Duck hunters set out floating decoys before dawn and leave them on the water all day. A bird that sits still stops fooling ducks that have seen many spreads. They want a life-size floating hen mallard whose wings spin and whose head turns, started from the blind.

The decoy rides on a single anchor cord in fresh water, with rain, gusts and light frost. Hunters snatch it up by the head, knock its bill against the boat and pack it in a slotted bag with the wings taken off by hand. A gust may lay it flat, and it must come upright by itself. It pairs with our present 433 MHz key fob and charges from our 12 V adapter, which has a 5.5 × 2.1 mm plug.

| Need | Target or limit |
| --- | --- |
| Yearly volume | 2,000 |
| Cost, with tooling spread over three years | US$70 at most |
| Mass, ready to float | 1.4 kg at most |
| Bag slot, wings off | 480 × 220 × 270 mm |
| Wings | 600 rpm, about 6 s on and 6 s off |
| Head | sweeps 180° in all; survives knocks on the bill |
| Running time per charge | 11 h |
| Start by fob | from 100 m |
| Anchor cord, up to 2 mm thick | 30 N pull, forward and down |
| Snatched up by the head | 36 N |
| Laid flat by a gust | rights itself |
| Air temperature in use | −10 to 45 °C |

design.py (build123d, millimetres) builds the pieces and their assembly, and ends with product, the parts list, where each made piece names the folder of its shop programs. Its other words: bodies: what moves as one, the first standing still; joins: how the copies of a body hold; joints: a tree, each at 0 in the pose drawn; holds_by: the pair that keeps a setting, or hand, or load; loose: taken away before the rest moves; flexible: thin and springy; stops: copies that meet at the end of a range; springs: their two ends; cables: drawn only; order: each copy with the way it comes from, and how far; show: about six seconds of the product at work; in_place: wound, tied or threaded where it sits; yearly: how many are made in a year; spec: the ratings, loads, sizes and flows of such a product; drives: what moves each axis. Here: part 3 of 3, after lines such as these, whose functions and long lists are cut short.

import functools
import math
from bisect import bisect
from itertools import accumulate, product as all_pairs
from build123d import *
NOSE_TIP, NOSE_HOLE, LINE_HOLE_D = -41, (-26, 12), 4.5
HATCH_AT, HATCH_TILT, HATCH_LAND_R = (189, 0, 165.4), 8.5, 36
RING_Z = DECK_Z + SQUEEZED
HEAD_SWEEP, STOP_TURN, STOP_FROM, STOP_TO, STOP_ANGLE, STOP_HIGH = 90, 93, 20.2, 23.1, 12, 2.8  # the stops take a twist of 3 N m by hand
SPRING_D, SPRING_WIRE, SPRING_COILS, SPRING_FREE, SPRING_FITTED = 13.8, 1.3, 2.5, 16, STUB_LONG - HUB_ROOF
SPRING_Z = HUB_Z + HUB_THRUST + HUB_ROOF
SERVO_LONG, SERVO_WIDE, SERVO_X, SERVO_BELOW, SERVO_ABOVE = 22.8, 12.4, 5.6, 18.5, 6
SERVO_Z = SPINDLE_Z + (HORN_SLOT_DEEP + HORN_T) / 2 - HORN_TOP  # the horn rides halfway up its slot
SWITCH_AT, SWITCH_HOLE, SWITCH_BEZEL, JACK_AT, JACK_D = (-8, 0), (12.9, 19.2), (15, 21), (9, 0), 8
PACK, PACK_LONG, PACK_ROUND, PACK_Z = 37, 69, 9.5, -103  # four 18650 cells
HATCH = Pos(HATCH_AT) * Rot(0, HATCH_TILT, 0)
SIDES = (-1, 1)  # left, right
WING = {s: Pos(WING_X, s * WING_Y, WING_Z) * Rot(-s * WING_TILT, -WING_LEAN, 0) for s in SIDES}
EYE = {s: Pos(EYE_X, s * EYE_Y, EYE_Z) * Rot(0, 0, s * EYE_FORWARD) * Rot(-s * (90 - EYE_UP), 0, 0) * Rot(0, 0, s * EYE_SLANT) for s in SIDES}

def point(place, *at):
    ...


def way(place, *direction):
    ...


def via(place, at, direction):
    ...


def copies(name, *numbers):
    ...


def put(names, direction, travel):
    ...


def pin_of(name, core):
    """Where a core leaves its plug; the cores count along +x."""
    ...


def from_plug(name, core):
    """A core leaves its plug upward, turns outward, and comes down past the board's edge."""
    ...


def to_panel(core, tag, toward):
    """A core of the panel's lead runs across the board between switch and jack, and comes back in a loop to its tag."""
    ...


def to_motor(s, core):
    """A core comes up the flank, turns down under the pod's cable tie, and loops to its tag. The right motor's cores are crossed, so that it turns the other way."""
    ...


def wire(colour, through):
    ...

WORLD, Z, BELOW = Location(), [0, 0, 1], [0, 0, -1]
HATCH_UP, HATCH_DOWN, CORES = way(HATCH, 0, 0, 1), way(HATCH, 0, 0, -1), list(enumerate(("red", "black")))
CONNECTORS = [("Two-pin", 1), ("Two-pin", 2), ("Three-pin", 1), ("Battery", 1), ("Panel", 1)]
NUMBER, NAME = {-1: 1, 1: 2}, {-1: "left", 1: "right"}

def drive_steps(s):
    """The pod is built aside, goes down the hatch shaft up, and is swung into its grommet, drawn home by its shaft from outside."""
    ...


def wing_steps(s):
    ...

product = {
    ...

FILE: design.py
    # The motor screws and the set screws are bought with a nylon locking patch, which their names leave out
    "joins": [
        *([name, "Hull-1", "weld"] for name in ("Keel cap-1", "Neck collar-1", "Hatch collar-1")),
        ["Pull loop-1", "Switch panel-1", "tie"],
        ["Head bush-1", "Head-1", "press"], ["Head bush-2", "Head-1", "press"],
        ["Eye-1", "Head-1", "snap"], ["Eye-2", "Head-1", "snap"], ["Main switch-1", "Switch panel-1", "snap"], ["Hub clip-1", "Neck spindle-1", "snap"],
        ["Battery strap-1", "Battery cradle-1", "tie"], ["Battery strap-1", "Battery-1", "tie"],  # closed by hook and loop
        ["Battery pad-1", "Battery-1", "glue"], ["Antenna-1", "Control board-1", "solder"],
        *([f"{kind} socket-{n}", "Control board-1", "solder"] for kind, n in CONNECTORS),
        *([f"{kind} plug-{n}", f"{kind} socket-{n}", "press"] for kind, n in CONNECTORS),
        *(join for n in (1, 2) for join in (
            [f"Shoulder grommet-{n}", "Hull-1", "snap"], [f"Shaft seal-{n}", f"Motor pod-{n}", "press"], [f"Cable tie-{n}", f"Motor pod-{n}", "tie"],
            [f"Magnet-{2 * n - 1}", f"Wing socket-{n}", "glue"], [f"Magnet-{2 * n}", f"Wing holder-{n}", "glue"],
            [f"Magnet-{2 * n}", f"Magnet-{2 * n - 1}", "magnet"], [f"Blade-{n}", f"Wing holder-{n}", "glue"])),
    ],
    "joints": [
        {"name": "head", "type": "hinge", "on": "hull", "moves": "neck", "at": [0, 0, RING_Z], "axis": Z, "range": [-HEAD_SWEEP, HEAD_SWEEP]},
        {"name": "clutch", "type": "hinge", "on": "neck", "moves": "head", "at": [0, 0, SPRING_Z], "axis": Z, "range": [-STOP_TURN, STOP_TURN], "holds_by": ["Clutch spring-1", "Head hub-1"]},
        *({"name": f"{NAME[s]} wing", "type": "hinge", "on": "hull", "moves": f"{NAME[s]} wing", "at": point(WING[s], 0, 0, 0), "axis": way(WING[s], 0, 0, 1)} for s in SIDES),
        {"name": "hatch", "type": "slide", "on": "hull", "moves": "cap", "at": list(HATCH_AT), "axis": HATCH_UP, "range": [0, 30], "loose": True,
         "holds_by": ["Hatch cap-1", "Hatch collar-1"]},  # the cap is peeled out from one side, not drawn straight
    ],
    "stops": [{"joint": "clutch", "at": s * STOP_TURN, "between": ["Head hub-1", "Neck ring-1"]} for s in SIDES],
    "springs": [{"copy": "Clutch spring-1", "from": ["head", [0, 0, SPRING_Z]], "to": ["neck", [0, 0, SPRING_Z + SPRING_FITTED]]}],
    "drives": [
        {"joint": "head", "by": ["Servo-1", "Servo horn-1"], "rated": 0.07, "peak": 0.2, "speed": 500},
        *({"joint": f"{NAME[s]} wing", "by": [f"Wing motor-{NUMBER[s]}", f"Wing motor shaft-{NUMBER[s]}"], "rated": 0.012, "peak": 0.05, "speed": 3600} for s in SIDES),
    ],
    # Rails. Battery: 7.4 V (8.4 V full), through its plug, a 3 A fuse and the panel's plug to the main switch; 0.4 A on average.
    # Charging: 10 to 18 V at the jack, through a blocking diode to the board's charger, which gives 1 A up to 8.4 V while the pack's thermistor reads 0 to 45 C. Unplugged, the jack is dead.
    # Logic, 5 V: 15 mA from a regulator of its own, for the controller and the 433 MHz receiver.
    # Servo, 5 V: from a 2 A step-down converter that runs only while the head moves; supply, ground and the controller's pulse are three cores from its plug; 0.7 A stalled.
    # Each wing motor: battery rail, its own 5 A MOSFET, flyback diode and shunt, a pair of cores from its plug; 0.2 A running, 1.2 A stalled.
    # The controller cuts a motor that draws over 0.6 A for 0.3 s, and tries it again in the next cycle.
    # There are no brakes and no stop button: the fob and the main switch cut all three drives. The antenna stands on the board, just under the hatch.
    # The leads of the motors and the servo reach 150 out of the hatch, and the panel's lead lets it lift 40 off the board: every plug is handled in the open.
    "cables": [
        *(wire(colour, [*from_plug("battery", k), via(HATCH, (pin_of("battery", k)[0] - 4, -PACK / 2, PACK_Z + PACK_LONG - 8), (0, 1, 0))]) for k, colour in enumerate(("red", "yellow", "black"))),
        *(wire("red", to_panel(k, (SWITCH_AT[0] + 2.4, s * 3.5, -14.5), (-1, -0.5, 0))) for k, s in ((0, 1), (1, -1))),
        *(wire(colour, to_panel(k, (JACK_AT[0] + s * 1.6, 2.8, -12.3), (0, -1, 0.3))) for k, s, colour in ((2, 1, "black"), (3, -1, "red"))),
        *(wire(colour, [*from_plug(NAME[s], k), via(WORLD, (166 + 2.5 * k, s * 34, 100), (-0.3, s * 0.3, -1)), via(WORLD, (140, s * (40 + 2.5 * k), 68), (-1, 0, 0)),
                        via(WORLD, (113 + 2.5 * k, s * 33, 80), (0, 0, 1)), *to_motor(s, k)]) for s in SIDES for k, colour in CORES),
        *(wire(colour, [*from_plug("servo", k), via(WORLD, (188 + 1.3 * k, 31, 105), (-0.3, 0.3, -1)), via(WORLD, (140, 55 + 1.3 * k, 76), (-1, 0.2, 0)), via(WORLD, (70, 42 + 1.3 * k, 66), (-1, -0.5, 0)),
                        via(WORLD, (SERVO_X + SERVO_LONG / 2, 1.3 * (k - 1), SERVO_Z - SERVO_BELOW + 4), (-1, 0, 0))]) for k, colour in enumerate(("brown", "red", "orange"))),
    ],
    "order": [
        {"put": ["Hull-1"]},
        put("Neck collar-1", Z, 20), put("Hatch collar-1", HATCH_UP, 30),  # the hull is then blown clean and tried for leaks, still empty
        {"put": ["Ballast-1"], "in_place": "poured"}, {"put": ["Keel foam-1"], "in_place": "poured"},
        put("Keel cap-1", [1, 0, 0], 15),
        *drive_steps(-1), *drive_steps(1),
        {"group": "spindle", "steps": [{"put": ["Neck spindle-1"]}, put("Neck O-ring-1", Z, 25)]},  # the groove is packed with silicone grease
        {"group": "neck drive", "steps": [{"put": ["Neck ring-1"]}, put("@spindle", BELOW, 50), put(["Servo-1", "Servo horn-1"], BELOW, 25), put(copies("Servo screw", 1, 2), BELOW, 30)]},
        put("Neck gasket-1", Z, 10), put("@neck drive", Z, 55), put(copies("Neck screw", 1, 2, 3, 4), Z, 20),  # the servo's lead goes through the window first
        put("Thrust washer-1", Z, 20), put("Head hub-1", Z, 25), put("Clutch spring-1", Z, 15), put("Clutch washer-1", Z, 10),
        put("Hub clip-1", [-1, 0, 0], 15),  # while the washer is held down by its rim
        {"group": "head", "steps": [{"put": ["Head-1"]}, *(put(f"Eye-{NUMBER[s]}", way(EYE[s], 0, 0, 1), 10) for s in SIDES)]},
        put("@head", Z, 30), *(put(f"Head bush-{NUMBER[s]}", [0, s, 0], 10) for s in SIDES), *(put(f"Head screw-{NUMBER[s]}", [0, s, 0], 12) for s in SIDES),
        {"group": "board", "steps": [{"put": ["Control board-1"]}, put([*(f"{kind} socket-{n}" for kind, n in CONNECTORS), "Antenna-1"], HATCH_UP, 10)]},
        {"group": "panel", "steps": [{"put": ["Switch panel-1"]}, put("Charging jack-1", HATCH_UP, 20), put("Jack nut-1", HATCH_DOWN, 25), put("Main switch-1", HATCH_UP, 30),
                                     put("Panel gasket-1", HATCH_DOWN, 25), {"put": ["Pull loop-1"], "in_place": "tied"}]},
        {"group": "pack", "steps": [{"put": ["Battery-1"]}, put("Battery pad-1", HATCH_UP, 10)]},
        # The battery unit is built beside the hatch, within reach of the leads; the plugs go in from above before the panel covers them
        {"group": "power", "steps": [{"put": ["Battery cradle-1"]}, put("@board", HATCH_UP, 15), put("@pack", [0, -1, 0], 45), {"put": ["Battery strap-1"], "in_place": "tied"},
                                     put([f"{kind} plug-{n}" for kind, n in CONNECTORS], HATCH_UP, 10), put("@panel", HATCH_UP, 25),
                                     put(copies("Nylon washer", 3, 4), HATCH_UP, 15), put(copies("Post screw", 1, 2), HATCH_UP, 40)]},
        put("@power", HATCH_UP, 130), put(copies("Nylon washer", 1, 2), HATCH_UP, 15), put(copies("Panel screw", 1, 2), HATCH_UP, 25), put("Hatch cap-1", HATCH_UP, 15),
        *wing_steps(-1), *wing_steps(1),
    ],
    "show": [
        {"move": {"head": 70}, "seconds": 0.8},
        {"move": {"left wing": 1440, "right wing": -1440, "head": -HEAD_SWEEP}, "seconds": 2.2, "steady": True},
        {"move": {"left wing": 2880, "right wing": -2880, "head": HEAD_SWEEP}, "seconds": 2.2, "steady": True},
        {"move": {"head": 0}, "seconds": 0.8},
    ],
    # It floats level within 1 degree, 28 deep at the belly, and has no payload. It rights itself from any heel while its head holds air, and from 110 degrees with the head flooded.
    "spec": {"grams": 1250, "size": [428, None, 240], "volts": 7.4, "watts": 3, "run_hours": 11,
             "loads": [{"on": "Hull-1", "newtons": 30, "way": [-1, 0, -1], "at": [NOSE_HOLE[0], 0, NOSE_HOLE[1]]},  # the anchor line
                       {"on": "Head-1", "newtons": 36, "way": Z}]},  # snatched up by the head
}
